# Crop-spraying quadcopter, 30 L

## Who needs it
Regional plant-protection services spray smallholders' fields during pest and disease outbreaks. They buy fleets by tender: the lowest compliant price wins, and their own depots do the repairs.

## Goals
- Carry 30 L (30 kg) of spray and deliver up to 14 L/min.
- Let the operator change the droplet size in flight.
- Hover fully loaded for 0.13 h on one battery, drawing about 8.8 kW.
- Give a total thrust of at least 1.7 times the take-off weight, for gusts.

## Handling
- No more than 45 kg with battery and empty tank, carried by two people.
- Packed for transport within 1.8 x 1.3 x 0.9 m, with no part taken off except the battery.
- Battery changed with gloves on and without tools, within 30 seconds.

## Must fit
- The services' existing 14-cell packs: 51.8 V, 28 Ah, 9 kg, 175 x 111 x 285 mm.
- Each pack has two ears at its top, 198 mm across, and a connector that faces down behind its rear face.

## Duty and environment
- Pesticide, liquid fertiliser, dust, rain and a daily hose-down. The electronics must stay dry.
- Landing with a full tank after an aborted flight. Allow three times the weight.
- The tank must drain and rinse clean in the field.
- Depots replace motors, pumps and spray heads with hand tools.

## Volume and cost
- 400 machines a year.
- Factory cost of no more than €7,000, battery included.

**Design reasoning**

**Seventy kilograms on one battery**

I start from the take-off weight. My budget is 39.1 kg with the battery, and 30 kg of spray makes 69.1 kg, or 678 N. The pack holds 51.8 V x 28 Ah = 1,450 Wh. A hover of 0.13 h at 8.8 kW takes 1,144 Wh of that, 79 %, so there is little to waste.

That settles the rotors. I choose 1,200 mm propellers on a motor diagonal of about 2.0 m, which leaves 138 mm between the tips fore and aft. Rotors of 1,000 mm would make a smaller machine. But hover power rises as the diameter falls, so they would need about 10.6 kW, and the same 1,144 Wh would last 6.5 minutes.

Each rotor gives 340 N at full throttle, 1,360 N in all, twice the weight. Loaded hover needs 8.6 N m at 2,000 rpm from each motor. A direct-drive outrunner rated at 10.5 N m, with a 20 N m peak, covers that and the 16.7 N m of full thrust. I see no need for a gearbox. Four motors at 8.6 N m and 209 rad/s take 7.2 kW at the shafts, so motors and controllers together must reach 82 %.

The blades are injection moulded in glass-filled nylon. Carbon blades would be stiffer, but there are eight per machine and the cost limit rules them out. Each turns on a bronze bush between a milled hub and a strap, and folds by hand.

**Arms that fold past each other**

Arms this long won't meet the transport size unless they move. Plug-off arms would break a high-current joint, and at the rear a pesticide hose, every day. The brief also wants nothing but the battery taken off. So the arms fold beside the body.

Folded at one level, the front and rear arms would collide. I lean the front hinge pins by 14° and the rear ones by 11°, so that the front arms rise as they swing back and the rear arms drop as they swing forward. The front pair must go first. With the blades stowed along the arms, the package is about 1.55 m long, 1.13 m wide and 0.77 m high.

The hinge pin should not carry flight loads. A trough-shaped fork, 100 mm long, takes the arm's bending. At the front hinge face this is 340 N x 0.685 m = 233 N m. Four M5 screws of class 12.9 hold the fork to the corner. The two on the tension side see about 1.8 kN each, against roughly 7.5 kN of preload at 7.5 N m.

Because the front pins lean, full thrust also tries to fold the front arms: 340 N x 667 mm x sin 14° is 55 N m, or 550 N at the latch, 100 mm from the pin. The motor's reaction pushes the same way and adds about 160 N, which makes 710 N. Loaded hover makes half of that, about 360 N. A jaw with a rubber pad presses the arm home, with an estimated 450 N, which I still have to test. That covers hover only until the rubber's set costs a fifth of it. At full thrust the pad gives, until the jaw's metal, about 0.2 mm from the arm's sleeve, stops the arm. The lever's cam ends in a dwell struck from its own pivot, so the load can't turn it, and a sprung pin locks it.

The arm tubes are bought carbon tube, 50 mm outside with a 2 mm wall. Where the tube leaves its sleeve the moment is 340 x 0.55 = 187 N m, which over a section modulus of 3,480 mm³ gives 54 MPa. Aluminium tube of the same size would be cheaper, but it adds 0.9 kg in all, and the hover time has no room for that.

**A frame without large tools**

A moulded carbon body would save weight, but it needs large tools and hand work. At 400 a year and €7,000 I choose sawn 30 x 72 mm aluminium extrusions between 2 mm laser-cut plates. Left and right corners share an extrusion, and each plate turns over to serve the other side. A depot can replace one bent piece. Spring pins locate the plates and carry the cross beams' chord force.

**Liquid round a battery**

The pack could sit on top of the tank, but that lifts 9 kg well above the arms. Instead a tunnel through the tank lets the pack hang in a well behind the filler neck. The tunnel also parts the liquid into two lobes, which checks slosh.

Rotational moulding in polyethylene makes this hollow shape in one piece. A blow mould would cost too much for this volume. The floor slopes forward to a strainer whose bowl unscrews for draining. The wings' floors are still level and must be sloped too.

The tank's wings stand on the arches of two bent-tube landing loops, so on landing its weight goes straight toward the skids. Its heavy front end also hangs from the front beam on two stays. A landing at three times the weight is 2.03 kN, about 510 N on each of four skids if they share it evenly.

The pack's ears rest on the deck. Moulded rails guide it down and the connector mates as it seats. Two quarter-turn catches with sprung pins hold it.

**Droplets set by speed**

Hydraulic tips would have to be changed to alter the droplet size. A spinning disc does it by speed, so I hang one under each rear rotor. At 8 L/min and 15,000 rpm the 35 mm radius gives a rim speed of 55 m/s: 0.133 kg/s x 55² is about 400 W, or 0.26 N m. The motor is rated at 0.28 N m. Two diaphragm pumps of 8 L/min feed the discs through a two-channel meter.

**Keeping the electronics dry**

Power board, flight controller and radio sit in a closed nose box with its own back wall. A foam seal runs under the canopy, each lead passes a tight membrane, and a breather evens the pressure. The main leads are 25 mm² for 170 A in hover, and each arm has an 8 mm² pair. Leads and hoses run inside the arms, wound two turns, which gives about 90 mm of slack for folding.

**Building and repairing it**

The tank is fitted out first. The frame goes down over its neck, then the loops come in from the sides. The nose, arms, covers, handles, propellers and battery follow. The handles share their bolts with the landing loops. Motors, controllers, pumps and spray heads are held by screws, so hand tools take them off.

**Check against the brief**

- 30 L: to be tested. I estimate 32 L to the brim.
- 14 L/min: pumps rated at 16 L/min together; flow through the hoses to be tested.
- Droplet size in flight: provided by disc speed; the sizes are to be tested.
- 0.13 h at 8.8 kW: to be tested. It works out at 69.1 kg. At the tallied 71 kg it draws about 9.2 kW, and a pack must keep 82 % of its capacity. Either 2 kg comes off or the services accept both; they must be asked.
- Thrust of 1.7 times the weight: met by calculation, at 1.95 with the tallied 71 kg.
- 45 kg: not shown until a machine is weighed. My tally of parts runs to about 41 kg, 2 kg over budget. That would raise hover to about 9.2 kW and use 82 % of the pack, and thrust would still be 1.95 times the weight.
- Transport size: met, at 1.55 x 1.13 x 0.77 m.
- Battery: no tools needed. The pack fits at its nominal size, with 0.4 mm a side in the rails; real packs must be measured. The 30 seconds are to be tested.
- Dry electronics, draining and rinsing: to be tested.
- Pesticide and fertiliser: resistance not shown; the anodised spray heads and nylon discs need a soak test.
- Landing at three times the weight: to be drop tested.
- Hand-tool repair: not met yet. The units unscrew, but the leads of motors, controllers and spray heads need connectors there, which aren't drawn.
- €7,000: not costed; every part must be priced before release. The sawn extrusions, shared corners, nylon blades and rotomoulded tank serve it.

Some weak spots stay open. Only light friction holds the folded blades, so each machine needs four separate blade holders for transport, not in the model yet. The front latches' preload covers hover but not full thrust, so those arms can work slightly in their seats; the pads must press with over 710 N even after the rubber has set. The hinge bushes have no seals and need them. Two dangers I can't accept, and no machine may be released to fly until the remedy for each has passed its test. There is no stop button: the operator disarms by radio and then switches off the pack. If that radio fails, he would have to reach between turning rotors, so the flight controller must be set to land the machine and stop them by itself, to be tested with the transmitter switched off. And people may be standing in these fields. A radar on the front of the tank looks ahead between the landing loops, and the flight controller must brake the machine ahead of anyone it finds, to be tested in flight. Its view is 80° wide, which spans the rotors' full 2.7 m from 1.6 m ahead. It adds about 0.1 kg, and its price to the cost. It sees nothing beside or behind, so the controller must be set to fly each row nose first, and the operator must watch the sideways steps between rows. At the pumps' full 16 L/min the disc motors have only 7 % in hand for the drag of seal and air, which must be measured; if it takes more, they need stronger motors.

design.py (build123d, millimetres) builds the pieces and their assembly, and ends with product, the parts list, where each made piece names the folder of its shop programs. Its other words: bodies: what moves as one, the first standing still; joins: how the copies of a body hold; joints: a tree, each at 0 in the pose drawn; stops: copies that meet at the end of a range; cables: drawn only; order: each copy with the way it comes from, and how far; show: about six seconds of the product at work; bends: pressed aside as the other moves; yearly: how many are made in a year; spec: the ratings, loads, sizes and flows of such a product; drives: what moves each axis; tools: tool points with their payload; balances: it walks, flies, swims or balances. Part 1 of 4:

FILE: design.py
"""Folding four-rotor crop sprayer, 30 L. The nose points to -y; +x is the machine's left side."""
import math
from collections import namedtuple
from functools import cache

from build123d import *


# ---- Layout
ARM_Z = 512  # height of the arm axes
CORNER_X, CORNER_Y = 238, 160  # the arms start here
ARM_ANGLE = 45
REACH = 720  # corner to rotor axis
MID_Y = 20  # middle of tank, handles and landing loops
FACE = {"front": 35, "rear": 74}  # corner to hinge face, along the arm
ROLL = {"front": 14, "rear": -11}  # the hinge pins lean, so front arms fold up and rear arms down; the nozzles pass 52 above the skids
FOLD = {"front": 140, "rear": 129}
Arm = namedtuple("Arm", "name end sx sy spin azimuth")  # spin 1: anticlockwise from above
ARMS = [Arm("front left", "front", 1, -1, -1, 33), Arm("front right", "front", -1, -1, 1, 144),
        Arm("rear left", "rear", 1, 1, 1, 132), Arm("rear right", "rear", -1, 1, -1, 51)]
FRONT, REAR = ARMS[:2], ARMS[2:]
SIDES = (1, -1)

# ---- Frame
BEAM_W, BEAM_H, BEAM_WALL = 30, 72, 1.8
RIB_W, RIB_H = 14, 8  # screw ribs inside the beams
SPACER_D, SPACER_WALL, SPACER_HOLE = 10, 1.5, 10.2  # the leg bolts clamp through these tubes
PLATE_T, PLATE_ROOT_R = 2, 25
PLATE_WELL_R = 10  # the well's rear corner follows the battery guide
DECK_Z, KEEL_Z = ARM_Z + BEAM_H / 2 + PLATE_T, ARM_Z - BEAM_H / 2 - PLATE_T
SIDE_X, SIDE_Y0, SIDE_Y1 = 210, -148, 195
FRONT_Y, FRONT_HALF = -167, 195
REAR_Y, REAR_HALF = 245, 150
SIDE_SCREWS_Y, FRONT_SCREWS_X, REAR_SCREWS_X = (-139, MID_Y, 184), (130, 162, 184), (85, 130, 142)
FRONT_DOWEL_X, REAR_DOWEL_X = 146, 108  # spring pins locate the plates and take the cross beams' chord force of 1.9 kN
POST_Y, BOLT_PITCH = 115, 40  # handle posts and leg saddles share their bolts
BOLTS_Y = [MID_Y + s * POST_Y + t * BOLT_PITCH / 2 for s in (-1, 1) for t in (-1, 1)]
BAY_X, WELL_X, WELL_Y = 150, 91, 110  # openings for the tank's neck and the battery
SIDE_WAY_Y, SIDE_WAY_D = 135, 35  # the rear arm's leads cross the side beam aslant
INNER_WAYS = [(170, 511, 35), (125, 501, 35)]  # x, z and diameter of the cable ways into the front beam
MAIN_WAY, REAR_WAY, FRONT_WAY = (14, 497, 20), (52, 502, 25), (88, 502, 25)  # and from it into the nose
SOCKET_PITCH, SIGNAL_Z = 10, 527.5
NOSE_WAYS = {"Main": MAIN_WAY, "Rear": REAR_WAY, "Front": FRONT_WAY, "Signal": (2 * SOCKET_PITCH, SIGNAL_Z, 20)}
GROMMETS = {10: (7, 14), 12: (8, 16), 20: (15, 25), 25: (19, 31), 35: (28, 42)}  # hole: bore and flange
GROMMET_T, GROMMET_BARB, MEMBRANE_T = 2, 1.2, 1.5
LEAD_WAY_X, LEAD_WAY_D, LEAD_WAY_BORE = 22, 16, 13  # main leads and the pack's data lead under the battery socket
LEAD_POSTS, LEAD_POST_H = [(178, 205), (157, 70), (157, -70)], 16  # they hold the main leads clear of the plates
CORNER_WALL, CORNER_WEB = 10, 3.5
CORNER_FOLD, CORNER_BACK, CORNER_TAIL = 32, -38, -44  # across the arm, and where the outer web meets the side beam
CORNER_HEEL = {"front": -12, "rear": 30}
CORNER_WAY_D = 40
TIE_T, TIE_Z, TIE_END, TIE_REACH, ACCESS_D = 6, 22, 7, 24, 11  # pads of the corners, screwed to the beams from inside
Tie = namedtuple("Tie", "end at out run")  # on the left: the screws' place on the beam's face, its normal, and the way to the corner
TIES = [Tie("front", (SIDE_X + BEAM_W / 2, -95), (1, 0), (0, -1)), Tie("front", (187, FRONT_Y - BEAM_W / 2), (0, -1), (1, 0)),
        Tie("rear", (SIDE_X + BEAM_W / 2, 95), (1, 0), (0, 1))]
PORT_R, PORT_DEPTH = 5.5, 10
BAR_HALF, BAR_H, BAR_WALL, BAR_MITRE = 122, 22, 2, 45
SOCKET_SCREWS_X = 46
LEAD_SLEEVE_L = BAR_H + PLATE_T + RIB_H
HOSE_WAY, HOSE_WAY_D = (10, -8), 12  # in the rear corner's floor

# ---- Arm hinge and latch: x along the arm from the hinge face, y toward the fold, z along the pin
TUBE_D, TUBE_WALL, TUBE_END = 50, 2, 31
SLEEVE_D, SLEEVE_END, GLUE = 56, 135, 0.1
TUBE_SEAT, LEAD_IN = TUBE_D + 0.2, 0.8
FORK_L, FORK_HALF, FORK_LIP = 100, 37, 8
SEAT_R = SLEEVE_D / 2 + 0.1
PIN_X, PIN_Y, PIN_D, PIN_L, CHEEK_R = 18, 38, 8, 70, 12
SPOT_D, SPOT_DEPTH = 14, 1
FORK_PORTS = [(0, 32.2), (0, -32.2), (-22, 24), (-22, -24)]
FORK_DOWELS, DOWEL_D, DOWEL_L = [(-11, 30.5), (-11, -30.5)], 4, 10  # spring pins clock the fork on its corner
FORK_FLARE = 3.5  # lead-in for the knuckle
LATCH_PORTS, LOBE_AT, LOBE_R = [(-24, 26), (-24, -26)], (-23, 25), 7.5
KNUCKLE_X0, KNUCKLE_X1, KNUCKLE_MITRE, EAR_HALF, EAR_R = 17, 58, 15, 27, 10
CROSS_X, CROSS_D, CROSS_L = 42, 5, 55
BUSH_OD, BUSH_L, BUSH_FLANGE, BUSH_T = 10, 10, 15, 1
LATCH_PLATE_T, LATCH_T, LATCH_PIN_D, LATCH_PIN_L = 10, 15.3, 6, 25  # the shoulders end inside the plate, so the nuts set the springs
LEVER_AT, JAW_AT, LATCH_BOSS = (-20, 41), (-13, -42), 8
JAW_R, LEVER_R, LEVER_TOP, LEVER_END = 39, 45, 58, 16
TIP_AT, TIP_R = (14, 46), 4.5  # the jaw's round tip, which the lever's cam draws in
CAM_DWELL, CAM_RAMP, CAM_RISE, CAM_NOSE = 2, 10, 1.3, 2.5  # degrees of dwell and of ramp, the ramp's rise and the nose's radius
LOCK_R, LOCK_ANGLE, LOCK_LOBE = 18, 170, 6  # from the lever's pivot to the sprung pin that locks it shut
LOCK_PIN, LOCK_TRAVEL, LOCK_THREAD, LOCK_HEX, LOCK_KNOB = 4, 4, 9.5, 4, 12
LEVER_OPEN, JAW_OPEN = 30, 155  # so opened, both stand clear of the other arm as it folds
HEEL_L, HEEL_R = 14, 3.5  # heels stop lever and jaw on the screw heads
PAD_ARC, PAD_W, PAD_T, PAD_SQUEEZE = 46, 14, 4, 0.55
CLIP_T, CLIP_WALL, CLIP_PITCH = 15, 5, 22
CLIP_FOOT = {"front": 13, "rear": 18}  # the lower clip's foot runs on under the side beam
CLIP_SEAT, CLIP_LIP = 28, 20
# The tube squeezes past rubber buffers on the lips; the rear arms' weight pulls them outward, so their clips grip from both sides
CLIP_PAD, CLIP_FLARE, CLIP_LIPS = {"front": 13, "rear": 16}, {"front": 7, "rear": 0}, {"front": (1,), "rear": SIDES}
BUFFER_D, BUFFER_STEM, BUFFER_H = 10, 4, 6
CLIP_AT = {"front": (254, 178), "rear": (250, -36)}

# ---- Motor pod: origin where the rotor axis crosses the arm's
MOUNT_X0, MOUNT_X1, MOUNT_R, MOUNT_TOP = -58, 55, 28.5, 36
DECK_R, DECK_T = 44, 6
LUG_HALF, LUG_W, LUG_Z, SLIT = 31, 18, -46, 6
CLAMP_X, CLAMP_Z, RELIEF_X, RELIEF_Z = 15, -38, 34.5, -13  # two cross slots free the jaws of the clamp
MILLED_Z = MOUNT_R + 0.2
MOTOR_SCREWS = [(sx * 21, sy * 33) for sx in SIDES for sy in SIDES]
HOSE_HOLE, LENS_SCREW_X = 12.5, 50
LOCATE_X, DOG_D, DOG_L = -48, 3.5, 2.5  # two dog points in the tube set the rotor upright and keep the pod on
MOTOR_D, MOTOR_H, STATOR_D, STACK_Z0, STACK_Z1 = 121, 52, 111, 12, 37
TEETH, POLES, VENTS = 36, 42, 18
SHAFT_D, BEARING_D, BEARING_W, BEARINGS_Z = 12, 28, 8, (3, 30)  # two 6001
ESC_X0, ESC_X1, ESC_W, ESC_Z0, ESC_Z1, ESC_TOP = -203, -63, 58, 31, 58, 68
STRAP_X, STRAP_L, STRAP_R, STRAP_TOP = -140, 64, 28, 18
STRAP_SCREWS = [(STRAP_X + sx * 20, sy * 32) for sx in SIDES for sy in SIDES]
LEAD_X, LEAD_HOLE = -188, 20
LENS_SPIGOT, LENS_H, LENS_WALL, LENS_TAB = 10, 20, 2.3, 47

# ---- Propeller
PIVOT_R, HUB_R, HUB_W, HUB_BASE, HUB_BLOCK = 40, 14, 44, 16, 38
ROOT_R, ROOT_T, THRUST_T, WAVE_GAP = 18, 10, 1.6, 0.7
BLADE_SPRING_T, BLADE_SPRING_H, ROOT_BUSH = 0.8, 1.9, 14  # the wave washer has 1.1 to give either way; the root turns on a bronze bush
HUB_H = HUB_BASE + 2 * THRUST_T + ROOT_T + BLADE_SPRING_H
HUB_STRAP_T, PIVOT_D, PIVOT_L, PIVOT_HOLE = 6, 8, 25, 8.1
PIVOT_SINK = PIVOT_L - (HUB_H - HUB_BASE) - HUB_STRAP_T
PROP_SCREWS = [(sx * 11, sy * 11) for sx in SIDES for sy in SIDES]  # 4 x M4 on the motor's 31 mm circle
BLADE_Z = HUB_BASE + THRUST_T + ROOT_T / 2
SHANK_X, BLADE_L = 9, 560
# from the pivot: station, leading edge, trailing edge, pitch angle, thickness, rise
BLADE_ROWS = [(SHANK_X, 15, -15, 0, 9.6, 0), (24, 17, -17, 0, 8.6, 0), (45, 20, -29, 7, 6.8, 1), (70, 23, -52, 15, 6.5, 3), (95, 27, -68, 17, 6.5, 4),
              (135, 29, -69, 17, 6.5, 5), (165, 29, -65, 16.5, 6.5, 5.5), (200, 28, -62, 16, 6.5, 6), (240, 27, -58, 15.5, 6.5, 6.5),
              (280, 26, -54, 15, 6.5, 7), (360, 22, -45, 13.5, 6, 8), (440, 17, -37, 12.5, 5, 9), (500, 10, -32, 11.5, 4, 10),
              (535, 0, -29, 11, 3, 11), (BLADE_L, -17, -28, 11, 1.8, 12)]
BLADE_EDGE, BLADE_CAMBER = 1.0, 0.02
ROOT_WEB, FLUTE_R, FLUTE_OPEN, INNER_FLUTE, FLUTE_W, FLUTE_END = 5, 12, 48, (9, 3), 2, 44  # narrow flutes along the load keep the walls of root and shank even
BLADE_FOLD = (-95, 95)

# ---- Nozzle, below the rear pods
BRACKET_L, BRACKET_WALL, BRACKET_TOP, BRACKET_FLOOR, BRACKET_Z = 48, 5, -30, -58, -70
STUD_D, STUD_PITCH, STUD_L = 18, 1.5, 12
SOCKET_D, SOCKET_L, SOCKET_GRIP = 24, 70, 30
ROD_D, ROD_WALL = 19, 1.5
EXIT_Z, EXIT_L, EXIT_W = 39, 32, 9  # where the hose leaves the rod
CAP_Z, CAP_H, CAP_GRIP, CAP_SPIGOT = -267, 25, 18, 7
ROD_L = BRACKET_Z - SOCKET_L + SOCKET_GRIP - (CAP_Z + CAP_H - CAP_GRIP)
SHELL_D, SHELL_H, SHELL_BORE, SHELL_FLOOR = 40, 48, 36, 14
SHELL_Z = CAP_Z - SHELL_H
# The shaft seal has its nominal size; its rubber jacket is sold oversize and grips the seat
SEAL_D, SEAL_T, SPINDLE_D, SPINNER_SCREW_Y = 12, 4, 6, 12.5
# The liquid enters the shell's side, wraps the spindle under the seal, and falls round the disc's hub through a tube of the shroud
FEED_Z, FEED_D, FEED_ROOM, FEED_TUBE, FEED_DROP = 7.5, 5, 10, 15, 17.5
PORT_D, PORT_PITCH, PORT_L = 9.73, 0.907, 6  # R1/8
ELBOW_X, ELBOW_OUT, ELBOW_UP, ELBOW_D = SHELL_D / 2 + 0.5, 12, 22, 14
SHROUD_R, SHROUD_H, SHROUD_WALL = 38, 14, 2.4
DISC_R, DISC_DROP, DISC_HUB, DISC_BORE, DISC_FLAT, DISC_RIBS = 35, 23, 15, 5, 2, 24

# ---- Landing loops and handles
LEG_D, LEG_WALL, LEG_BEND = 26, 2, 55
SADDLE_W, SADDLE_H, SADDLE_L = 32, 18, 60
WING_Z, INSERT_FLANGE = 195, 1
BOSS_D, BOSS_T = 28, 3  # the flanges of the bosses that carry the tank spread its weight into the wall
ARCH_X, ARCH_SADDLE_Y = 270, 70
LEG_Z, ARCH_Z = KEEL_Z - SADDLE_H, WING_Z - BOSS_T - SADDLE_H
LOOP_HALF = [(SIDE_X, 80, LEG_Z), (SIDE_X, 240, LEG_Z), (272, 468, 165), (300, 425, LEG_D / 2), (300, 250, LEG_D / 2), (ARCH_X, 146, ARCH_Z)]
LOOP = [(x, -y, z) for x, y, z in LOOP_HALF] + LOOP_HALF[::-1]
HANDLE_D, HANDLE_WALL, HANDLE_IN, HANDLE_UP = 26, 1.5, 27, 54
POST_W, POST_T, POST_WALL, POST_FOOT = 25, 24, 3, 4
LIMITER_D, LIMITER_BORE = 9, 6.8  # steel sleeves in the posts' feet take the leg bolts' clamp
HANDLE_L = 2 * POST_Y + POST_T - 2 * POST_WALL
DRAFT = 1

# ---- Tank, about its middle
TANK_WALL, TANK_ROUND = 3.2, 8
TANK_TOP, NECK_TOP = 405, 538
TANK_BOTTOM, TANK_FRONT, TANK_BACK, TANK_FLARE = 135, -242, 160, 25  # below its shoulder each side stands out further at the back
TANK_END = [(185, TANK_BOTTOM), (238, 212), (268, 288), (250, 385), (215, TANK_TOP)]
FLANK, FLANK_LEAN = [(268, TANK_FRONT, 288), (244, -32, 288)], 10.5  # above it the side draws in
BELLY = [(TANK_BACK, 239), (-110, TANK_BOTTOM)]  # it drains forward
RIDGE = [(-110, TANK_TOP), (TANK_BACK, 327)]
TANK_SIDE = [(-218, TANK_BOTTOM), (TANK_FRONT, 222), (TANK_FRONT, 300), (-226, TANK_TOP), *RIDGE, *BELLY]
CHANNEL_X0, CHANNEL_X1, CHANNEL_Y = 148, 122, -203
NICHE_X, NICHE_Y, NICHE_Z = 112, -178, 295
WING_END = [(150, WING_Z), (305, WING_Z), (305, 232), (285, 305), (150, 305)]
WING_PLAN = [(200, -211), (320, -166), (320, 176)]
WING_TOP, VALLEY_R = [(-250, 334), (-32, 237), (200, 292)], 40  # each wing dips between a peak in front and an ear behind
HOLLOW_ROUND = 5  # of the hollow edges
NECK_X, NECK_Y0, NECK_Y1, NECK_SPREAD = 100, -150, -15, 15
# A tunnel parts the tank into two lobes, which check the slosh, and lets the battery through; 32 L fill it to the brim
TUNNEL_END, TUNNEL_ROUND = [(140, 0), (104, 420)], 20
TUNNEL_SIDE = [(-130, 0), (-85, 318), (300, 355), (300, 0)]
PUMP_X, PUMP_Z, PUMP_OUT = 66, 160, 30
PUMP_SCREWS = [(32, 92), (-32, 22)]
INLET_AT, OUTLET_X, OUTLET_Z, STEM_D = (-9, -12), 28, 20, 10  # the head has an outlet on each side, and the inner one is plugged
FILLER_Y, FILLER_D, SUMP_AT, SUMP_D = -78, 72, (INLET_AT[0], -142), 24
TEE_Z, TEE_DIP = 138, 25
LEAD_CLIP_X, LEAD_CLIP_Z, SPARE_INSERT = 47, 368, (50, 317)
RADAR_Z, RADAR_PITCH, RADAR_W, RADAR_H, RADAR_T = 330, 64, 50, 52, 20  # on the tank's front, between the pump leads; it looks out between the landing loops
METER_Y, METER_PITCH, METER_HALF, METER_WAY_Y, METER_WAY_Z = 41, 70, 35, 14, 15  # on the tank, behind its neck
STAY_AT = (FRONT_SCREWS_X[-1], FRONT_Y)  # the front of the tank, where most of the liquid lies, hangs from the front beam on two stays
STAY_D, STAY_FOOT, STAY_FOOT_T, STAY_H = 14, 42, 4, KEEL_Z - TANK_TOP - BOSS_T
STAY_GRIP, STAY_WELL = 60, 9.5  # a screw runs up through the stay into the beam, its head sunk in the foot
STAY_PITCH, STAY_HOLE = 30, 7  # two screws hold the foot to the tank, in ISO 273 coarse holes

# ---- Nose and covers
SHELL_WALL, SHELL_ROUND = 2.5, 5
GASKET_T, GASKET_W, GASKET_GAP, GASKET_LEG = 4, 4.5, 2.7, 4  # a foam seal on the shell's rim; the standoffs set its squeeze at a third
BULKHEAD_X, BULKHEAD_Y, BULKHEAD_T = 121, -183.5, 1.6  # where the canopy overhangs the beam, a wall of it carries on the seal
NOSE_BACK, NOSE_FLOOR, CANOPY_BACK = FRONT_Y - BEAM_W / 2, 453, -123
SEAM = [(0, -314, 508), (104, -303, 508), (120, -272, 527), (123, -203, DECK_Z)]
FLARE = [(120, -207, DECK_Z), (157, -152, DECK_Z), (157, CANOPY_BACK, DECK_Z)]
CROWN_R, CROWN_AT = 600, (0, -13, 23)
SHOULDER = (100, 603, 24)  # where the canopy's shoulders start, and their slope
CANOPY_LEAN, NOSE_LEANS = 7, (27, 16, 10)
TAB_X, TAB_Z0, TAB_T, TAB_DRAFT = 167, 479, 3, 0.01  # the tabs thin outward and downward
TAB_HOLE = 4.8  # ISO 273 coarse, for the scatter of the shrinkage from tab to tab
NOSE_SCREWS = [(s * x, z) for s in SIDES for x in (141, 158) for z in (488, 512, 534)]
NOSE_RIBS_Z, NOSE_RIB, NOSE_RIB_T = (500, 523), [(110, -215), (148, NOSE_BACK - 1.5)], 1.4
FLOOR_WAY, RADAR_WAY, FLOOR_WAY_D, VENT_AT = (29, -192), (0, -192), 10, (0, -230)  # the ways of the pump leads and of the radar's, and the bay's vent
BOARD_Y, BOARD_L, BOARD_W, BOARD_R, BOARD_T, BOARD_Z = -233, 168, 76, 4, 2, 466
BOARD_HOLES = [(sx * 77, sy * 31) for sx in SIDES for sy in SIDES]
# Terminals and plugs on the board; x holds for the left side, and a plug's height is with its mate on
TERMINAL_Y, TERMINAL_H, MAIN_TERMINAL_H = -16, 7, 10
PIN_PITCH, PIN_HOLE = 2.54, 1.45
TERMINALS_X = {"battery": (MAIN_WAY[0],), "rear": (34, 48), "front": (62, 76)}
TERMINAL_PINS = {"battery": (5, 10), "rear": (4, 4), "front": (4, 4)}  # press-fit pins of 10 A each
PLUGS_AT = {"pump": (FLOOR_WAY[0], 11, 9), "nozzle": (63, 22, 12), "meter": (39, 30, 9), "module": (-39, 30, 9), "signals": (0, 32, 6)}
COLUMN_H, TRAY_T = 50, 2
TRAY_Z = BOARD_Z + BOARD_T + COLUMN_H
CANOPY_SCREWS = [(s * x, y, h) for x, y, h in ((49, -293, 20), (98, -256, 30), (95, -207, 50)) for s in SIDES]  # with their standoffs' heights
DECK_SCREW = (138, -136, 30)  # and the pair that stands on the deck
COVER_X, COVER_TOP_X, COVER_H, COVER_Y0, COVER_Y1 = 152, 96, 46, -121, WELL_Y
COVER_WELL_X, COVER_WELL_Y, COVER_HOLE = 66, 4, 98
COVER_SCREWS = [(s * 160, y) for s in SIDES for y in (-70, 70)]
ANTENNA_AT, ANTENNA_PITCH = (238, -152), 18

# ---- Battery: it hangs by two ears on the deck, so that seat, catches and socket are all on the frame
PACK_W, PACK_T, PACK_H, PACK_Y, PACK_LEAD_IN = 175, 111, 285, 170, 10  # 14-cell 28 Ah pack with a tapered foot
EAR_X, EAR_W, EAR_T = 99, 44, 3.5
PACK_Z = DECK_Z + EAR_T - PACK_H
GUIDE_WALL, GUIDE_PLAY, GUIDE_X0, GUIDE_DROP, GUIDE_MOUTH, GUIDE_FLARE = 2.2, 0.4, 72, 78, 12, 10  # rails through both plates
GUIDE_DRAFT, GUIDE_SHUT = 0.7, 3  # the rail's taper over its length, and the lean of its ends
GUIDE_PAD, GUIDE_PEG, GUIDE_SCREW_X, GUIDE_SCREW_Y = EAR_T + 0.5, 5, 108, 42
GUIDE_SCREWS = [(GUIDE_SCREW_X, PACK_Y + s * GUIDE_SCREW_Y) for s in SIDES]
BUTTON_AT, BUTTON_NOSE, BUTTON_TAIL, BUTTON_W, BUTTON_T, BUTTON_OPEN = (112, PACK_Y), 16, 20, 16, 10, 90  # a sprung pin in the tail locks it shut
CATCH_PIN_L, SHIM_T = 16, 0.5
POLE_X, POLE_W, PLUG_W, PLUG_T, PLUG_TALL, PLUG_GAP = 16.5, 29, 84, 22, 17, 1
SOCKET_H, GUIDE_PIN_X = 9, 36

# ---- Leads and hoses
MAIN_D, POWER_D, PHASE_D, PUMP_LEAD_D, NOZZLE_LEAD_D, SIGNAL_D, HOSE_D, SUCTION_D = 9, 5.5, 4, 4.5, 4, 3, 8, 12
PAIR_Z, BESIDE_X = 3.5, 6.5
# Each lead enters the nose through a tight hole in its grommet's membrane: outward, up and diameter
PIERCED = {"Main": [(0.3, 0, MAIN_D)], "Front": [(0.8, s * PAIR_Z, POWER_D) for s in SIDES], "Signal": [(x, 0, SIGNAL_D) for x in (-4, 0, 4)],
           "Rear": [*((0, s * PAIR_Z, POWER_D) for s in SIDES), (BESIDE_X, 0, NOZZLE_LEAD_D), (-BESIDE_X, 0, SIGNAL_D)]}
COIL_R, COIL_PITCH, COIL_STEPS = 17.5, 100, 13  # slack for folding, wound in each tube by sixths of a turn

# ---- Holes
PITCH = {3: 0.5, 4: 0.7, 5: 0.8, 6: 1.0, STUD_D: STUD_PITCH, PORT_D: PORT_PITCH}
CLEAR = {3: 3.4, 4: 4.5, 5: 5.5, 6: 6.6}
RUN_OUT = 3  # pitches drilled past a blind thread
UP, DOWN = (0, 0, 1), (0, 0, -1)
BASE = (Align.CENTER, Align.CENTER, Align.MIN)
HANG = (Align.CENTER, Align.CENTER, Align.MAX)
Bore = namedtuple("Bore", "at along d depth kind", defaults=("plain",))  # kind: plain, reamed, tapped (through) or blind (tapped)


def drill(bores):
    """Cuts holes into the part that is being built; threads are plain, at their major diameter."""
    for b in bores:
        with Locations(Plane(b.at, z_dir=b.along)):
            Cylinder(b.d / 2, b.depth, align=BASE, mode=Mode.SUBTRACT)
            if b.kind == "blind":
                Cylinder((b.d - PITCH[b.d]) / 2, b.depth + RUN_OUT * PITCH[b.d], align=BASE, mode=Mode.SUBTRACT)


def polar(r, angle, about=(0, 0)):
    return (about[0] + r * math.cos(math.radians(angle)), about[1] + r * math.sin(math.radians(angle)))


def both(half):
    """An outline from its half on the +x side."""
    return [*half, *((-x, y) for x, y in reversed(half) if x)]


def outline(points):
    """The corners of a polygon, anticlockwise."""
    area = sum(a[0] * b[1] - b[0] * a[1] for a, b in zip(points, [*points[1:], points[0]]))
    return list(points) if area > 0 else list(points)[::-1]


def corners(sketch, *points):
    return [min(sketch.vertices(), key=lambda v: math.hypot(v.X - x, v.Y - y)) for x, y in points]


def turned(profile):
    """The half section (radius, z) of a round piece."""
    with BuildSketch(Plane.XZ) as section:
        Polygon(*outline(profile), align=None)
    return section.sketch


def bar(a, b, width):
    """A round-ended bar from a to b in the sketch that is being built."""
    with Locations(((a[0] + b[0]) / 2, (a[1] + b[1]) / 2)):
        SlotCenterToCenter(math.dist(a, b), width, rotation=math.degrees(math.atan2(b[1] - a[1], b[0] - a[0])))


def sector(r, start, end):
    """The corners of a fan that covers a circle of radius r between two angles."""
    return [(0, 0), *(polar(2 * r, start + (end - start) * k / 6) for k in range(7))]


# ---- Frames of the arms
def hand(arm):
    """1 if the arm folds to its own left."""
    return -arm.sx * arm.sy


def arm_frame(arm):
    heading = math.degrees(math.atan2(arm.sy * math.sin(math.radians(ARM_ANGLE)), arm.sx * math.cos(math.radians(ARM_ANGLE))))
    return Pos(arm.sx * CORNER_X, arm.sy * CORNER_Y, ARM_Z) * Rot(0, 0, heading)


def upright_frame(arm):
    return arm_frame(arm) * Pos(FACE[arm.end], 0, 0) * Rot(hand(arm) * ROLL[arm.end], 0, 0)


def hinge_frame(arm):
    return upright_frame(arm) * Rot(0 if hand(arm) > 0 else 180, 0, 0)


def latch_frame(arm, x):
    """For the flat latch pieces: x toward the fold, y up."""
    return upright_frame(arm) * Location(Plane((x, 0, 0), x_dir=(0, hand(arm), 0), z_dir=(hand(arm), 0, 0)))


def pod_frame(arm):
    return arm_frame(arm) * Pos(REACH, 0, 0)


def nozzle_frame(arm):
    return pod_frame(arm) * Rot(0, 0, 90 * arm.sx)


def rotor_frame(arm):
    return Pos(pod_frame(arm).position) * Pos(0, 0, MOUNT_TOP + MOTOR_H) * Rot(0, 0, arm.azimuth)


def spot(frame, *at):
    return tuple((frame * Pos(*at)).position)


def heading(frame, *way):
    return tuple((frame * Pos(*way)).position - frame.position)


def left_arm(end):
    return next(a for a in ARMS if a.end == end and a.sx > 0)


def at_corner(end, along, across):
    """A point of the left corner in plan; across counts toward the fold."""
    arm = left_arm(end)
    return spot(arm_frame(arm), along, hand(arm) * across, 0)[:2]


def corner_ports(end):
    return [(FACE[end] - CORNER_WALL / 2, CORNER_FOLD - 6), (FACE[end] - CORNER_WALL / 2, CORNER_BACK + 6),
            (CORNER_HEEL[end], CORNER_BACK - 1), (CORNER_TAIL + 14, CORNER_FOLD - PORT_R)]


# ---- Centre frame
def plate_screws():
    """Where the left plates are screwed to beams and corners."""
    return [*((SIDE_X, y) for y in SIDE_SCREWS_Y), *((x, FRONT_Y) for x in FRONT_SCREWS_X), *((x, REAR_Y) for x in REAR_SCREWS_X),
            *(at_corner(end, *port) for end in FACE for port in corner_ports(end))]


PLATE_DOWELS = [(FRONT_DOWEL_X, FRONT_Y), (REAR_DOWEL_X, REAR_Y)]
PLATE_PIN_HOLES = [Bore((*at, PLATE_T / 2), DOWN, DOWEL_D, PLATE_T + 2) for at in PLATE_DOWELS]


def clip_screws(end):
    return [(CLIP_AT[end][0] + s * CLIP_PITCH / 2, CLIP_AT[end][1]) for s in SIDES]


def antenna_screws():
    return [polar(s * ANTENNA_PITCH / 2, -ARM_ANGLE, ANTENNA_AT) for s in SIDES]


def frame_plate(holes, windows=(), ear=()):
    front, rear, pad = FRONT_Y - BEAM_W / 2, REAR_Y + BEAM_W / 2, TIES[1].at[0] - TIE_END
    edge = [(BAY_X - 30, front), (pad - TIE_T, front), (pad, front - TIE_T), (pad + TIE_REACH, front - TIE_T),
            at_corner("front", FACE["front"], CORNER_BACK), at_corner("front", FACE["front"], CORNER_FOLD), at_corner("front", CORNER_TAIL, CORNER_FOLD),
            *ear, at_corner("rear", CORNER_TAIL, CORNER_FOLD), at_corner("rear", FACE["rear"], CORNER_FOLD), at_corner("rear", FACE["rear"], CORNER_BACK),
            (REAR_HALF + 5, rear), (WELL_X - 25, rear), (WELL_X - 25, rear - BEAM_W), (WELL_X, rear - BEAM_W), (WELL_X, WELL_Y + 5),
            (BAY_X, WELL_Y - 15), (BAY_X, front + BEAM_W + 42), (BAY_X - 30, front + BEAM_W + 12)]
    with BuildPart() as plate:
        with BuildSketch() as flat:
            Polygon(*outline(edge), align=None)
            fillet(corners(flat, *(at_corner(end, CORNER_TAIL, CORNER_FOLD) for end in FACE), *edge[-3:-1]), PLATE_ROOT_R)
            fillet(corners(flat, (WELL_X, rear - BEAM_W)), PLATE_WELL_R)
            fillet([v for v in flat.vertices() if min(math.hypot(v.X - x, v.Y - y) for x, y in edge) < 0.01], 2)
            for points, d in [(plate_screws(), CLEAR[5]), ([(SIDE_X, y) for y in BOLTS_Y], CLEAR[6]), *holes]:
                with Locations(*points):
                    Circle(d / 2, mode=Mode.SUBTRACT)
            for x, y, w, h in windows:
                with Locations((x, y)):
                    RectangleRounded(w, h, 8, mode=Mode.SUBTRACT)
        extrude(amount=PLATE_T / 2, both=True)
        drill(PLATE_PIN_HOLES)
    return plate.part


def make_top_plate():
    return frame_plate([(clip_screws("front"), CLEAR[4]), (antenna_screws(), CLEAR[3]), ([ANTENNA_AT], 8), ([BUTTON_AT], LATCH_PIN_D + 0.2),
                        ([*GUIDE_SCREWS, *(p for p in COVER_SCREWS if p[0] > 0)], 3.3), ([DECK_SCREW[:2]], CLEAR[3])])


def make_bottom_plate():
    (x, y), edge = CLIP_AT["rear"], at_corner("front", CORNER_TAIL, CORNER_FOLD)[0]
    return frame_plate([([*clip_screws("rear"), *LEAD_POSTS], CLEAR[4]), ([(SIDE_X, y)], CLEAR[5]), (antenna_screws(), 7), ([at_corner("rear", *HOSE_WAY)], HOSE_WAY_D)],
                       [(148, 162, 66, 64), (177, 45, 20, 90)],  # windows and driver holes
                       [(edge, y - 45), (x + 20, y - 12), (x + 20, y + 12), (edge, y + 45)])


def beam_section():
    with BuildSketch() as section:
        RectangleRounded(BEAM_W, BEAM_H, 2)
        Rectangle(BEAM_W - 2 * BEAM_WALL, BEAM_H - 2 * BEAM_WALL, mode=Mode.SUBTRACT)
        with GridLocations(0, BEAM_H - RIB_H, 1, 2):
            Rectangle(RIB_W, RIB_H)
        fillet([v for v in section.vertices() if abs(v.X) < BEAM_W / 2 - 1 and abs(v.Y) < BEAM_H / 2 - 1], 1)
    return section.sketch


def rib_threads(places):
    return [Bore((x, 0, s * BEAM_H / 2), (0, 0, -s), 5, RIB_H + 1, "tapped") for x in places for s in SIDES]


def rib_dowels(x):
    return [Bore((t * x, 0, s * BEAM_H / 2), (0, 0, -s), DOWEL_D, RIB_H + 1) for s in SIDES for t in SIDES]


def tie_holes(places):
    """A screw's hole in the outer wall, and the driver's in the inner one."""
    return [Bore((x, t * BEAM_W / 2, s * TIE_Z), (0, -t, 0), d, 4) for x in places for s in SIDES for t, d in ((-1, CLEAR[5]), (1, ACCESS_D))]


def beam(start, end, bores):
    with BuildPart() as part:
        extrude(Plane.YZ.offset(start) * beam_section(), end - start)
        drill(bores)
    return part.part


SIDE_BEAM = (SIDE_Y0, SIDE_Y1, [*rib_threads([*SIDE_SCREWS_Y, CLIP_AT["rear"][1]]), *(Bore((y, 0, s * BEAM_H / 2), (0, 0, -s), SPACER_HOLE, RIB_H + 1) for y in BOLTS_Y for s in SIDES),
                                *(Bore((SIDE_WAY_Y - s * (BEAM_W / 2 - 1), s * BEAM_W / 2, 0), (0, -s, 0), SIDE_WAY_D, 4) for s in SIDES),
                                *tie_holes(tie.at[1] for tie in TIES if tie.out[0])])
FRONT_BEAM = (-FRONT_HALF, FRONT_HALF, [*rib_threads([s * x for x in FRONT_SCREWS_X for s in SIDES]), *rib_dowels(FRONT_DOWEL_X),
                                        *(Bore((x, -BEAM_W / 2, z - ARM_Z), (0, 1, 0), 4, BEAM_WALL + 0.2, "tapped") for x, z in NOSE_SCREWS),
                                        *(Bore((s * x, t * BEAM_W / 2, z - ARM_Z), (0, -t, 0), d, 4) for t, ways in ((-1, NOSE_WAYS.values()), (1, INNER_WAYS)) for x, z, d in ways for s in SIDES),
                                        *tie_holes(s * tie.at[0] for tie in TIES if tie.out[1] for s in SIDES)])
REAR_BEAM = (-REAR_HALF, REAR_HALF, [*rib_threads([s * x for x in REAR_SCREWS_X for s in SIDES]), *rib_dowels(REAR_DOWEL_X),
                                     *(Bore((s * LEAD_WAY_X, 0, BEAM_H / 2), DOWN, LEAD_WAY_D, RIB_H + 1) for s in SIDES)])


def make_side_beam():
    return beam(*SIDE_BEAM)


def make_beam_spacer():
    return pipe(SPACER_D, SPACER_D - 2 * SPACER_WALL, BEAM_H)


def make_front_beam():
    return beam(*FRONT_BEAM)


def make_rear_beam():
    return beam(*REAR_BEAM)


BAR_BORES = [*(Bore((s * x, 0, BAR_H / 2), DOWN, d, BAR_H) for s in SIDES for x, d in ((REAR_SCREWS_X[0], CLEAR[5]), (LEAD_WAY_X, LEAD_WAY_D))),
             *(Bore((s * x, 0, BAR_H / 2), DOWN, d, BAR_WALL + 1) for s in SIDES for x, d in ((REAR_SCREWS_X[0], ACCESS_D), (SOCKET_SCREWS_X, 3.3)))]


def make_socket_bar():
    run = BAR_H / 2 * math.tan(math.radians(BAR_MITRE))
    with BuildPart() as part:
        with BuildSketch(Plane.XZ):
            Polygon(*outline(both([(BAR_HALF, -BAR_H / 2), (BAR_HALF - 2 * run, BAR_H / 2)])), align=None)
        extrude(amount=BEAM_W / 2, both=True)
        Box(2 * BAR_HALF, BEAM_W - 2 * BAR_WALL, BAR_H - 2 * BAR_WALL, mode=Mode.SUBTRACT)
        drill(BAR_BORES)
    return part.part


def tie_frames(arm):
    """On the beam's face, in the corner's own coordinates: z out of the beam, x toward the corner."""
    return [arm_frame(arm).inverse() * Location(Plane((arm.sx * tie.at[0], tie.at[1], ARM_Z), x_dir=(arm.sx * tie.run[0], tie.run[1], 0), z_dir=(arm.sx * tie.out[0], tie.out[1], 0)))
            for tie in TIES if tie.end == arm.end]


def corner_section(arm):
    face, heel, side = FACE[arm.end], CORNER_HEEL[arm.end], hand(arm)
    edge = [(face, CORNER_BACK), (face, CORNER_FOLD), (CORNER_TAIL, CORNER_FOLD), (CORNER_TAIL, CORNER_FOLD - CORNER_WEB),
            (face - CORNER_WALL - 4, CORNER_FOLD - CORNER_WEB), (face - CORNER_WALL, CORNER_FOLD - 8), (face - CORNER_WALL, CORNER_BACK + CORNER_WEB),
            (heel, CORNER_BACK + CORNER_WEB), (heel, CORNER_BACK - 1)]
    with BuildSketch() as section:
        Polygon(*outline([(x, side * y) for x, y in edge]), align=None)
        fillet(corners(section, *((x, side * y) for x, y in edge[:4])), 1.5)
        with Locations(*((x, side * y) for x, y in corner_ports(arm.end)[2:])):
            Circle(PORT_R - 0.5)
        for tie in tie_frames(arm):
            Polygon(*outline([spot(tie, x, 0, z)[:2] for x, z in ((-TIE_END, 0), (TIE_REACH, 0), (TIE_REACH, TIE_T), (-TIE_END, TIE_T))]), align=None)
    return blend(section.sketch, 1.5)


def corner_bores(arm):
    into = arm_frame(arm).inverse() * hinge_frame(arm)
    return [Bore((FACE[arm.end], 0, 0), (-1, 0, 0), CORNER_WAY_D, CORNER_WALL + 1),
            *(Bore(spot(into, 0, *port), (-1, 0, 0), d, CORNER_WALL + 1) for ports, d in ((FORK_PORTS, CLEAR[5]), (FORK_DOWELS, DOWEL_D)) for port in ports),
            *(Bore((x, hand(arm) * y, s * BEAM_H / 2), (0, 0, -s), 5, PORT_DEPTH, "blind") for x, y in corner_ports(arm.end) for s in SIDES),
            *(Bore(spot(tie, 0, s * TIE_Z, 0), heading(tie, 0, 0, 1), 5, TIE_T, "tapped") for tie in tie_frames(arm) for s in SIDES)]


def corner(arm):
    with BuildPart() as block:
        extrude(corner_section(arm), BEAM_H / 2, both=True)
        drill(corner_bores(arm))
    return block.part


def make_front_left_corner():
    return corner(ARMS[0])


def make_front_right_corner():
    return corner(ARMS[1])


def make_rear_left_corner():
    return corner(ARMS[2])


def make_rear_right_corner():
    return corner(ARMS[3])


# ---- Hinge and latch
def fork_section(stock=0):
    """stock is what the extrusion leaves in the trough for the mill."""
    with BuildSketch() as section:
        Circle(FORK_HALF)
        Rectangle(PIN_Y + CHEEK_R, 2 * FORK_HALF, align=(Align.MIN, Align.CENTER))
        with Locations(*((LOBE_AT[0], s * LOBE_AT[1]) for s in SIDES)):
            Circle(LOBE_R)
        fillet([v for v in section.vertices() if abs(math.hypot(v.X, v.Y) - FORK_HALF) < 0.01 and v.X < -1 and abs(v.Y) > 1], 2)
        Circle(SEAT_R - stock, mode=Mode.SUBTRACT)
        Rectangle(2 * PIN_Y, 2 * (SEAT_R - stock), align=(Align.MIN, Align.CENTER), mode=Mode.SUBTRACT)
        if not stock:
            mouth = PIN_Y + CHEEK_R
            Polygon(*outline([(x, s * y) for s in SIDES for x, y in [(mouth - FORK_FLARE, SEAT_R), (mouth, SEAT_R + LEAD_IN)][::s]]), align=None, mode=Mode.SUBTRACT)
    return section.sketch


FORK_SPOTS = [Bore((PIN_X, PIN_Y, s * FORK_HALF), (0, 0, -s), SPOT_D, SPOT_DEPTH) for s in SIDES]
FORK_PIN = Bore((PIN_X, PIN_Y, FORK_HALF), DOWN, PIN_D, 2 * FORK_HALF, "reamed")
FORK_THREADS = [*(Bore((0, *port), (1, 0, 0), 5, 17, "blind") for port in FORK_PORTS), *(Bore((FORK_L, *port), (-1, 0, 0), 5, 12, "blind") for port in LATCH_PORTS)]
FORK_DOWEL_HOLES = [Bore((0, *at), (1, 0, 0), DOWEL_D, DOWEL_L / 2 + 2) for at in FORK_DOWELS]


def fork_plan():
    top = PIN_Y + CHEEK_R - 0.5
    edge = [(-1, -FORK_HALF - 1), (FORK_L + 1, -FORK_HALF - 1), (FORK_L + 1, FORK_LIP), (62, FORK_LIP), (PIN_X + 7, top), (PIN_X - 7, top), (-1, PIN_Y - 4)]
    with BuildSketch() as plan:
        Polygon(*outline(edge), align=None)
        fillet(corners(plan, *edge[3:6]), CHEEK_R - 2)
    return plan.sketch


def make_hinge_fork():
    with BuildPart() as fork:
        extrude(Plane.YZ * fork_section(), FORK_L)
        extrude(fork_plan(), FORK_HALF, both=True, mode=Mode.INTERSECT)
        drill([FORK_PIN, *FORK_SPOTS, *FORK_THREADS, *FORK_DOWEL_HOLES])
    return fork.part


def knuckle_section():
    with BuildSketch() as section:
        Circle(SLEEVE_D / 2)
        RectangleRounded(PIN_Y + EAR_R + 0.5, 2 * EAR_HALF, 1, align=(Align.MIN, Align.CENTER))
        Circle(TUBE_SEAT / 2, mode=Mode.SUBTRACT)
    return section.sketch


KNUCKLE_BORES = [Bore((PIN_X, PIN_Y, EAR_HALF), DOWN, BUSH_OD, 2 * EAR_HALF, "reamed"), Bore((CROSS_X, 0, SLEEVE_D / 2), DOWN, CROSS_D, SLEEVE_D, "reamed")]


def knuckle_plan():
    lean = math.tan(math.radians(KNUCKLE_MITRE))
    edge = [(KNUCKLE_X0 + lean * SLEEVE_D, -SLEEVE_D), (KNUCKLE_X1, -SLEEVE_D), (KNUCKLE_X1, SLEEVE_D / 2 + 1), (PIN_X + 5, PIN_Y + EAR_R), (KNUCKLE_X0 - lean * (PIN_Y + EAR_R), PIN_Y + EAR_R)]
    with BuildSketch() as plan:
        Polygon(*outline(edge), align=None)
        fillet(corners(plan, *edge[3:5]), EAR_R - 1)
    return plan.sketch


def make_arm_knuckle():
    with BuildPart() as knuckle:
        extrude(Plane.YZ * knuckle_section(), KNUCKLE_X1)
        extrude(knuckle_plan(), SLEEVE_D, both=True, mode=Mode.INTERSECT)
        drill(KNUCKLE_BORES)
    return knuckle.part


def pipe(outside, inside, length, bores=()):
    with BuildPart() as part:
        with BuildSketch():
            Circle(outside / 2)
            Circle(inside / 2, mode=Mode.SUBTRACT)
        extrude(amount=length)
        drill(bores)
    return part.part


SLEEVE_L = SLEEVE_END - KNUCKLE_X1


def make_arm_sleeve():
    r = TUBE_SEAT / 2
    return make_round([(SLEEVE_D / 2, 0), (SLEEVE_D / 2, SLEEVE_L), (r + LEAD_IN, SLEEVE_L), (r, SLEEVE_L - LEAD_IN), (r, LEAD_IN), (r + LEAD_IN, 0)])


LATCH_PIVOT_HOLES = [Bore((*at, LATCH_PLATE_T / 2), DOWN, LATCH_PIN_D, LATCH_PLATE_T, "reamed") for at in (LEVER_AT, JAW_AT)]
LATCH_SCREW_HOLES = [Bore((*at, LATCH_PLATE_T / 2), DOWN, CLEAR[5], LATCH_PLATE_T) for at in LATCH_PORTS]
LOCK_AT = polar(LOCK_R, LOCK_ANGLE, LEVER_AT)
LOCK_SEAT = Bore((*LOCK_AT, LATCH_PLATE_T / 2), DOWN, 6, LATCH_PLATE_T, "tapped")
LOCK_HOLE = Bore((*LOCK_AT, LATCH_T / 2), DOWN, LOCK_PIN + 0.2, LATCH_T)


def latch_plate_section():
    edge = [(FORK_LIP, -47), (-19, -52), (-42, -22), (LOCK_AT[0] - LATCH_BOSS, LOCK_AT[1] + LATCH_BOSS), (FORK_LIP, 48)]
    with BuildSketch() as flat:
        Polygon(*outline(edge), align=None)
        fillet(corners(flat, edge[2]), 30)
        fillet(corners(flat, *edge[:2], *edge[3:]), LATCH_BOSS)
        Circle(SEAT_R + 0.4, mode=Mode.SUBTRACT)
        Rectangle(PIN_Y, 2 * SEAT_R + 0.8, align=(Align.MIN, Align.CENTER), mode=Mode.SUBTRACT)
    return flat.sketch


def make_latch_plate():
    with BuildPart() as plate:
        extrude(latch_plate_section(), LATCH_PLATE_T / 2, both=True)
        drill([*LATCH_PIVOT_HOLES, *LATCH_SCREW_HOLES, LOCK_SEAT])
    return plate.part


def heel(pivot, screw, swing):
    """Where a heel ends that meets the head of this M5 screw after the swing."""
    gap = math.dist(pivot, screw)
    short = math.degrees(math.acos((gap**2 + HEEL_L**2 - (HEEL_R + 4.25) ** 2) / (2 * gap * HEEL_L)))
    return polar(HEEL_L, math.degrees(math.atan2(screw[1] - pivot[1], screw[0] - pivot[0])) - swing - math.copysign(short, swing), pivot)


def blend(sketch, radius):
    """The outline with its hollow corners rounded for the cutter."""
    wire = sketch.faces()[0].outer_wire().offset_2d(radius).offset_2d(-radius)
    return Face(wire)


PAD_R = SLEEVE_D / 2 - PAD_SQUEEZE + PAD_T


def latch_eye(at):
    return Bore((*at, LATCH_T / 2), DOWN, LATCH_PIN_D, LATCH_T, "reamed")


def make_latch_jaw():
    end = math.degrees(math.atan2(TIP_AT[1], TIP_AT[0])) - 1
    with BuildSketch() as recess:
        Circle(PAD_R)
        Polygon(*outline(sector(PAD_R, -PAD_ARC / 2 - 7, PAD_ARC / 2 + 7)), align=None, mode=Mode.INTERSECT)
    with BuildSketch() as flat:
        Circle(JAW_R)
        Polygon(*outline(sector(JAW_R, -105, end)), align=None, mode=Mode.INTERSECT)
        with Locations(JAW_AT):
            Circle(LATCH_BOSS)
        bar(JAW_AT, heel(JAW_AT, LATCH_PORTS[1], -JAW_OPEN), 2 * HEEL_R)
        bar(JAW_AT, polar(JAW_R - 6, -65), 10)
        bar(TIP_AT, polar(SEAT_R + 1 + TIP_R, end), 2 * TIP_R)
        Circle(SEAT_R + 0.1, mode=Mode.SUBTRACT)
        add(recess.sketch, mode=Mode.SUBTRACT)
    with BuildPart() as jaw:
        extrude(blend(flat.sketch, 3.2), LATCH_T / 2, both=True)
        drill([latch_eye(JAW_AT)])
    return jaw.part


def make_latch_lever():
    """The cam's ramp draws the jaw's tip in; its dwell is struck from the pivot, so the load has no hold on the lever."""
    reach, level = math.dist(LEVER_AT, TIP_AT) + TIP_R, math.degrees(math.atan2(TIP_AT[1] - LEVER_AT[1], TIP_AT[0] - LEVER_AT[0]))
    roof, dwell = (polar(reach, level + turn, LEVER_AT) for turn in (8, -CAM_DWELL))
    nose, tail = polar(reach + CAM_RISE, level - CAM_DWELL - CAM_RAMP, LEVER_AT), polar((JAW_R + LEVER_R) / 2 + 1.8, 34.5)
    ridge = [roof, (2, roof[1]), (LEVER_AT[0], LEVER_AT[1] - 5), (LEVER_AT[0], LEVER_AT[1] + LATCH_BOSS - 1), (-3, LEVER_TOP), (24, LEVER_TOP), polar(LEVER_R + 1, 33), polar(JAW_R + 2, 36), nose, dwell]
    with BuildSketch() as flat:
        with BuildLine():
            Polyline(*ridge)
            RadiusArc(dwell, roof, -reach)
        make_face()
        fillet(corners(flat, *ridge[4:6]), 20)
        fillet(corners(flat, nose), CAM_NOSE)
        bar(tail, polar(LEVER_R + 2, LEVER_END), LEVER_R - JAW_R)
        with Locations(LEVER_AT):
            Circle(LATCH_BOSS)
        bar(LEVER_AT, heel(LEVER_AT, LATCH_PORTS[0], LEVER_OPEN), 2 * HEEL_R)
        ride = polar(LOCK_R, LOCK_ANGLE - LEVER_OPEN, LEVER_AT)  # the locking pin rides on this lobe until the lever is home
        for a, b in ((LEVER_AT, LOCK_AT), (LOCK_AT, ride), (ride, LEVER_AT)):
            bar(a, b, 2 * LOCK_LOBE)
    with BuildPart() as lever:
        extrude(blend(flat.sketch, 3.2), LATCH_T / 2, both=True)
        drill([latch_eye(LEVER_AT), LOCK_HOLE])
    return lever.part


def folded_tube(end, angle):
    """Where the axis of the folded left arm crosses its clip, from the clip's foot, and its slope there."""
    swung = hinge_frame(left_arm(end)) * Pos(PIN_X, PIN_Y, 0) * Rot(0, 0, angle) * Pos(-PIN_X, -PIN_Y, 0)
    way, (x, y), up = Vector(heading(swung, 1, 0, 0)), CLIP_AT[end], math.copysign(1, ROLL[end])
    at = swung.position + way * ((y - swung.position.Y) / way.Y)
    return Vector(at.X - x, up * (at.Z - ARM_Z) - BEAM_H / 2 - PLATE_T), Vector(way.X, up * way.Z) / way.Y


def clip_seat(end):
    """The middle of the seat, and the angle at which its mouth faces; the sloping tube comes to rest on its back."""
    at, slope = folded_tube(end, FOLD[end])
    way = (at - folded_tube(end, FOLD[end] - 3)[0]).normalized()
    normals = [way.rotate(Axis.Z, turn) for turn in range(-75, 76, 15)]
    room = min((CLIP_SEAT - 0.2 - TUBE_D / 2 * math.hypot(1, n.dot(slope)) - CLIP_T / 2 * abs(n.dot(slope))) / n.dot(way) for n in normals)
    return tuple(at - way * room)[:2], math.degrees(math.atan2(-way.Y, -way.X))


def clip_section(end):
    """x outward from the foot, y away from the frame."""
    (at, mouth), ring, half, foot = clip_seat(end), CLIP_SEAT + CLIP_WALL / 2, CLIP_PITCH / 2 + 7, CLIP_FOOT[end]
    tail, struts = (half, (120, 200)) if end == "front" else (BEAM_W / 2 - CLIP_BOLT.at[0], (135, 225))
    with BuildSketch() as flat:
        with Locations(at):
            Circle(CLIP_SEAT + CLIP_WALL)
            Polygon(*outline(sector(CLIP_SEAT, mouth + 90, mouth + 270)), align=None, mode=Mode.INTERSECT)
        for s in SIDES:
            root = polar(ring, mouth + s * 90, at)
            if s in CLIP_LIPS[end]:
                tip = polar(CLIP_LIP + 2 * (end == "rear"), mouth + s * CLIP_FLARE[end], root)
                bar(root, tip, CLIP_WALL)
                bar(tip, polar(6, mouth + s * 30, tip), CLIP_WALL)
            else:
                bar(root, polar(8, mouth - 15, root), CLIP_WALL)
        with Locations((half, 0)):
            Rectangle(half + tail, foot, align=(Align.MAX, Align.MIN))
        bar((4 - half, foot - 3), polar(ring, mouth + struts[0], at), CLIP_WALL)
        bar((half - 5, 6), polar(ring, mouth + struts[1], at), CLIP_WALL + 2)
        with Locations(at):
            Circle(CLIP_SEAT, mode=Mode.SUBTRACT)
    return flat.sketch


CLIP_THREADS = [Bore((s * CLIP_PITCH / 2, 0, 0), (0, 1, 0), 4, 9.5, "blind") for s in SIDES]
CLIP_BOLT = Bore((SIDE_X - CLIP_AT["rear"][0], 0, 0), (0, 1, 0), CLEAR[5], CLIP_FOOT["rear"])

def buffer_hole(end, lip):
    at, mouth = clip_seat(end)
    way = mouth + lip * CLIP_FLARE[end]
    middle = polar(CLIP_PAD[end], way, polar(CLIP_SEAT + CLIP_WALL / 2, mouth + lip * 90, at))
    return Bore((*polar(CLIP_WALL / 2, way + lip * 90, middle), 0), (*polar(1, way - lip * 90), 0), BUFFER_STEM, CLIP_WALL + 1)


def clip_bores(end):
    return [*CLIP_THREADS, *(buffer_hole(end, lip) for lip in CLIP_LIPS[end]), *([CLIP_BOLT] if end == "rear" else [])]


def clip(end):
    with BuildPart() as part:
        extrude(clip_section(end), CLIP_T / 2, both=True)
        drill(clip_bores(end))
    return part.part


def make_upper_arm_clip():
    return clip("front")


def make_lower_arm_clip():
    return clip("rear")


# ---- Pod
def mount_section():
    with BuildSketch() as section:
        Circle(MOUNT_R)
        with Locations((0, MOUNT_TOP)):
            Rectangle(2 * DECK_R + 1, DECK_T, align=(Align.CENTER, Align.MAX))
        Rectangle(36, MOUNT_TOP, align=(Align.CENTER, Align.MIN))
        Rectangle(LUG_W, -LUG_Z, align=(Align.CENTER, Align.MAX))
        fillet([v for v in section.vertices() if abs(v.X) < 20 and abs(v.Y) > 20], 2)
        Circle(TUBE_SEAT / 2, mode=Mode.SUBTRACT)
    return section.sketch


MOUNT_DECK_HOLES = [Bore((x, y, MOUNT_TOP), DOWN, CLEAR[4], DECK_T + 1) for x, y in MOTOR_SCREWS]
MOUNT_CROSS_HOLES = [*(Bore((s * CLAMP_X, -LUG_W / 2, CLAMP_Z), (0, 1, 0), CLEAR[5], LUG_W) for s in SIDES),
                     *(Bore((x, s * MOUNT_R, 0), (0, -s, 0), m, 5, "tapped") for x, m in ((LENS_SCREW_X, 3), (LOCATE_X, 5)) for s in SIDES)]
MOUNT_HOSE_HOLE = Bore((0, 0, LUG_Z), UP, HOSE_HOLE, -LUG_Z)


def make_motor_mount():
    with BuildPart() as mount:
        extrude(Plane.YZ.offset(MOUNT_X0) * mount_section(), MOUNT_X1 - MOUNT_X0)
        with BuildSketch(Plane.XY.offset(MILLED_Z)):
            Rectangle(4 * DECK_R, 4 * DECK_R)
            Circle(DECK_R, mode=Mode.SUBTRACT)
        extrude(amount=MOUNT_TOP, mode=Mode.SUBTRACT)
        with BuildSketch(Plane.XY.offset(-MILLED_Z)):
            Rectangle(4 * DECK_R, 2 * LUG_W)
            Rectangle(2 * LUG_HALF, 2 * LUG_W, mode=Mode.SUBTRACT)
        extrude(amount=LUG_Z, mode=Mode.SUBTRACT)
        Box(2 * RELIEF_X, SLIT, -2 * LUG_Z, align=HANG, mode=Mode.SUBTRACT)
        with Locations(*((s * RELIEF_X, 0, RELIEF_Z) for s in SIDES)):
            Box(SLIT, 4 * MOUNT_R, -LUG_Z, align=HANG, mode=Mode.SUBTRACT)
        drill([*MOUNT_DECK_HOLES, *MOUNT_CROSS_HOLES, MOUNT_HOSE_HOLE])
    return mount.part


def strap_section():
    with BuildSketch() as section:
        Circle(STRAP_R)
        Rectangle(2 * STRAP_R, STRAP_R, align=(Align.CENTER, Align.MIN), mode=Mode.SUBTRACT)
        Rectangle(2 * STRAP_R, STRAP_TOP, align=(Align.CENTER, Align.MIN))
        with Locations((0, STRAP_TOP)):
            RectangleRounded(2 * STRAP_SCREWS[0][1] + 9, 6, 1, align=(Align.CENTER, Align.MAX))
        Circle(TUBE_D / 2, mode=Mode.SUBTRACT)
        Rectangle(TUBE_D, STRAP_R, align=(Align.CENTER, Align.MIN), mode=Mode.SUBTRACT)
    return section.sketch


STRAP_HOLES = [Bore((x - STRAP_X, y, STRAP_TOP), DOWN, CLEAR[4], 7) for x, y in STRAP_SCREWS]


def make_controller_clamp():
    with BuildPart() as strap:
        extrude(Plane.YZ * strap_section(), STRAP_L / 2, both=True)
        drill(STRAP_HOLES)
    return strap.part


LENS_HOLES = [Bore((s * TUBE_D / 2, 0, LENS_SCREW_X - MOUNT_X1), (-s, 0, 0), 3.2, 4) for s in SIDES]


def lens_moulding():
    r, w = TUBE_D / 2, LENS_WALL
    with BuildPart() as lens:
        revolve(turned([(r - w, -LENS_SPIGOT), (r - 0.35, -LENS_SPIGOT), (r - 0.2, 0), (MOUNT_R, 0), (MOUNT_R - 0.2, 3), (r, 3), (r - 3, LENS_H - 4), (r - 10, LENS_H), (0, LENS_H),
                        (0, LENS_H - w), (r - 10.5, LENS_H - w), (r - 5, LENS_H - 5.5), (r - 3.4, 1), (r - w - 0.3, 1)]), Axis.Z)
        with BuildSketch():
            with Locations((0, -r)):
                RectangleRounded(22, LENS_TAB - r, 3, align=(Align.CENTER, Align.MAX))
        extrude(amount=3, taper=3)
    return lens.part


def make_lamp_lens():
    with BuildPart() as lens:
        add(lens_moulding())
        drill(LENS_HOLES)
    return lens.part


# ---- Propeller
def hub_plan(width):
    with BuildSketch() as plan:
        Polygon(*outline([(sx * x, sx * sy * y) for sx in SIDES for x, y, sy in ((HUB_BLOCK / 2, width / 2, -1), (PIVOT_R + HUB_R, HUB_R - 2, -1), (PIVOT_R + HUB_R, HUB_R - 2, 1), (HUB_BLOCK / 2, width / 2, 1))]), align=None)
        fillet(plan.vertices(), HUB_R - 3)
    return plan.sketch


HUB_PILOT = [Bore((0, 0, HUB_H), DOWN, SHAFT_D, HUB_H, "reamed")]
HUB_HOLES = [Bore((x, y, HUB_H), DOWN, CLEAR[4], HUB_H) for x, y in PROP_SCREWS]
HUB_THREADS = [Bore((s * PIVOT_R, 0, HUB_BASE), DOWN, 6, HUB_BASE, "tapped") for s in SIDES]
HUB_SINKS = [Bore((s * PIVOT_R, 0, HUB_BASE), DOWN, PIVOT_HOLE, PIVOT_SINK) for s in SIDES]


def make_propeller_hub():
    with BuildPart() as hub:
        extrude(hub_plan(HUB_W), HUB_H)
        with Locations(*((s * (HUB_BLOCK / 2 + PIVOT_R / 2), 0, HUB_BASE) for s in SIDES)):
            Box(PIVOT_R, 2 * HUB_W, HUB_H, align=BASE, mode=Mode.SUBTRACT)
        drill(HUB_PILOT + HUB_HOLES + HUB_THREADS + HUB_SINKS)
    return hub.part


HUB_STRAP_BORES = [*(Bore((s * PIVOT_R, 0, HUB_STRAP_T), DOWN, PIVOT_HOLE, HUB_STRAP_T) for s in SIDES),
                   *(Bore((x, y, HUB_STRAP_T), DOWN, CLEAR[4], HUB_STRAP_T) for x, y in PROP_SCREWS)]


def make_hub_strap():
    with BuildPart() as strap:
        extrude(hub_plan(HUB_W - 6), HUB_STRAP_T)
        drill(HUB_STRAP_BORES)
    return strap.part


def camber_point(row, u, spin):
    """A point of the blade's middle surface; u runs from 0 at the leading edge to 1 at the trailing edge."""
    x, lead, trail, pitch, _, rise = row
    y = lead + (trail - lead) * u
    bow = BLADE_CAMBER * (lead - trail) * min(pitch / 8, 1)
    return Vector(x, spin * y, rise + y * math.tan(math.radians(pitch)) + 4 * bow * u * (1 - u))


def aerofoil(spin):
    chord = (0, 0.03, 0.1, 0.2, 0.35, 0.5, 0.65, 0.8, 0.92, 1)
    sections = []
    for row in BLADE_ROWS:
        full = max(0, 1 - row[0] / 70)  # the shank is oval, the blade an aerofoil
        tail = 1 + 2 * row[0] / BLADE_L
        crest = 1 / (1 + 2 * tail)  # toward the tip the thickest point, and the mass with it, moves to the leading edge
        form = [full * 2 * math.sqrt(u * (1 - u)) + (1 - full) * math.sqrt(u / crest) * ((1 - u) / (1 - crest)) ** tail for u in chord]
        half = [(BLADE_EDGE + (row[4] - BLADE_EDGE) * f) / 2 for f in form]
        back, belly = ([camber_point(row, u, spin) + Vector(0, 0, s * h) for u, h in zip(chord, half)] for s in SIDES)
        knots = [math.sqrt(u) + u for u in chord]
        sections.append(Face(Wire([Edge.make_spline(back, parameters=knots), Edge.make_line(back[-1], belly[-1]),
                                   Edge.make_spline(belly, parameters=knots), Edge.make_line(belly[0], back[0])])))
    with BuildPart() as part:
        loft(sections)
    return part.part


def blade_root():
    with BuildPart() as root:
        revolve(turned([(0, -ROOT_T / 2), (ROOT_R - 0.3, -ROOT_T / 2), (ROOT_R, -1), (ROOT_R, 1), (ROOT_R - 0.3, ROOT_T / 2), (0, ROOT_T / 2)]), Axis.Z)
    return root.part
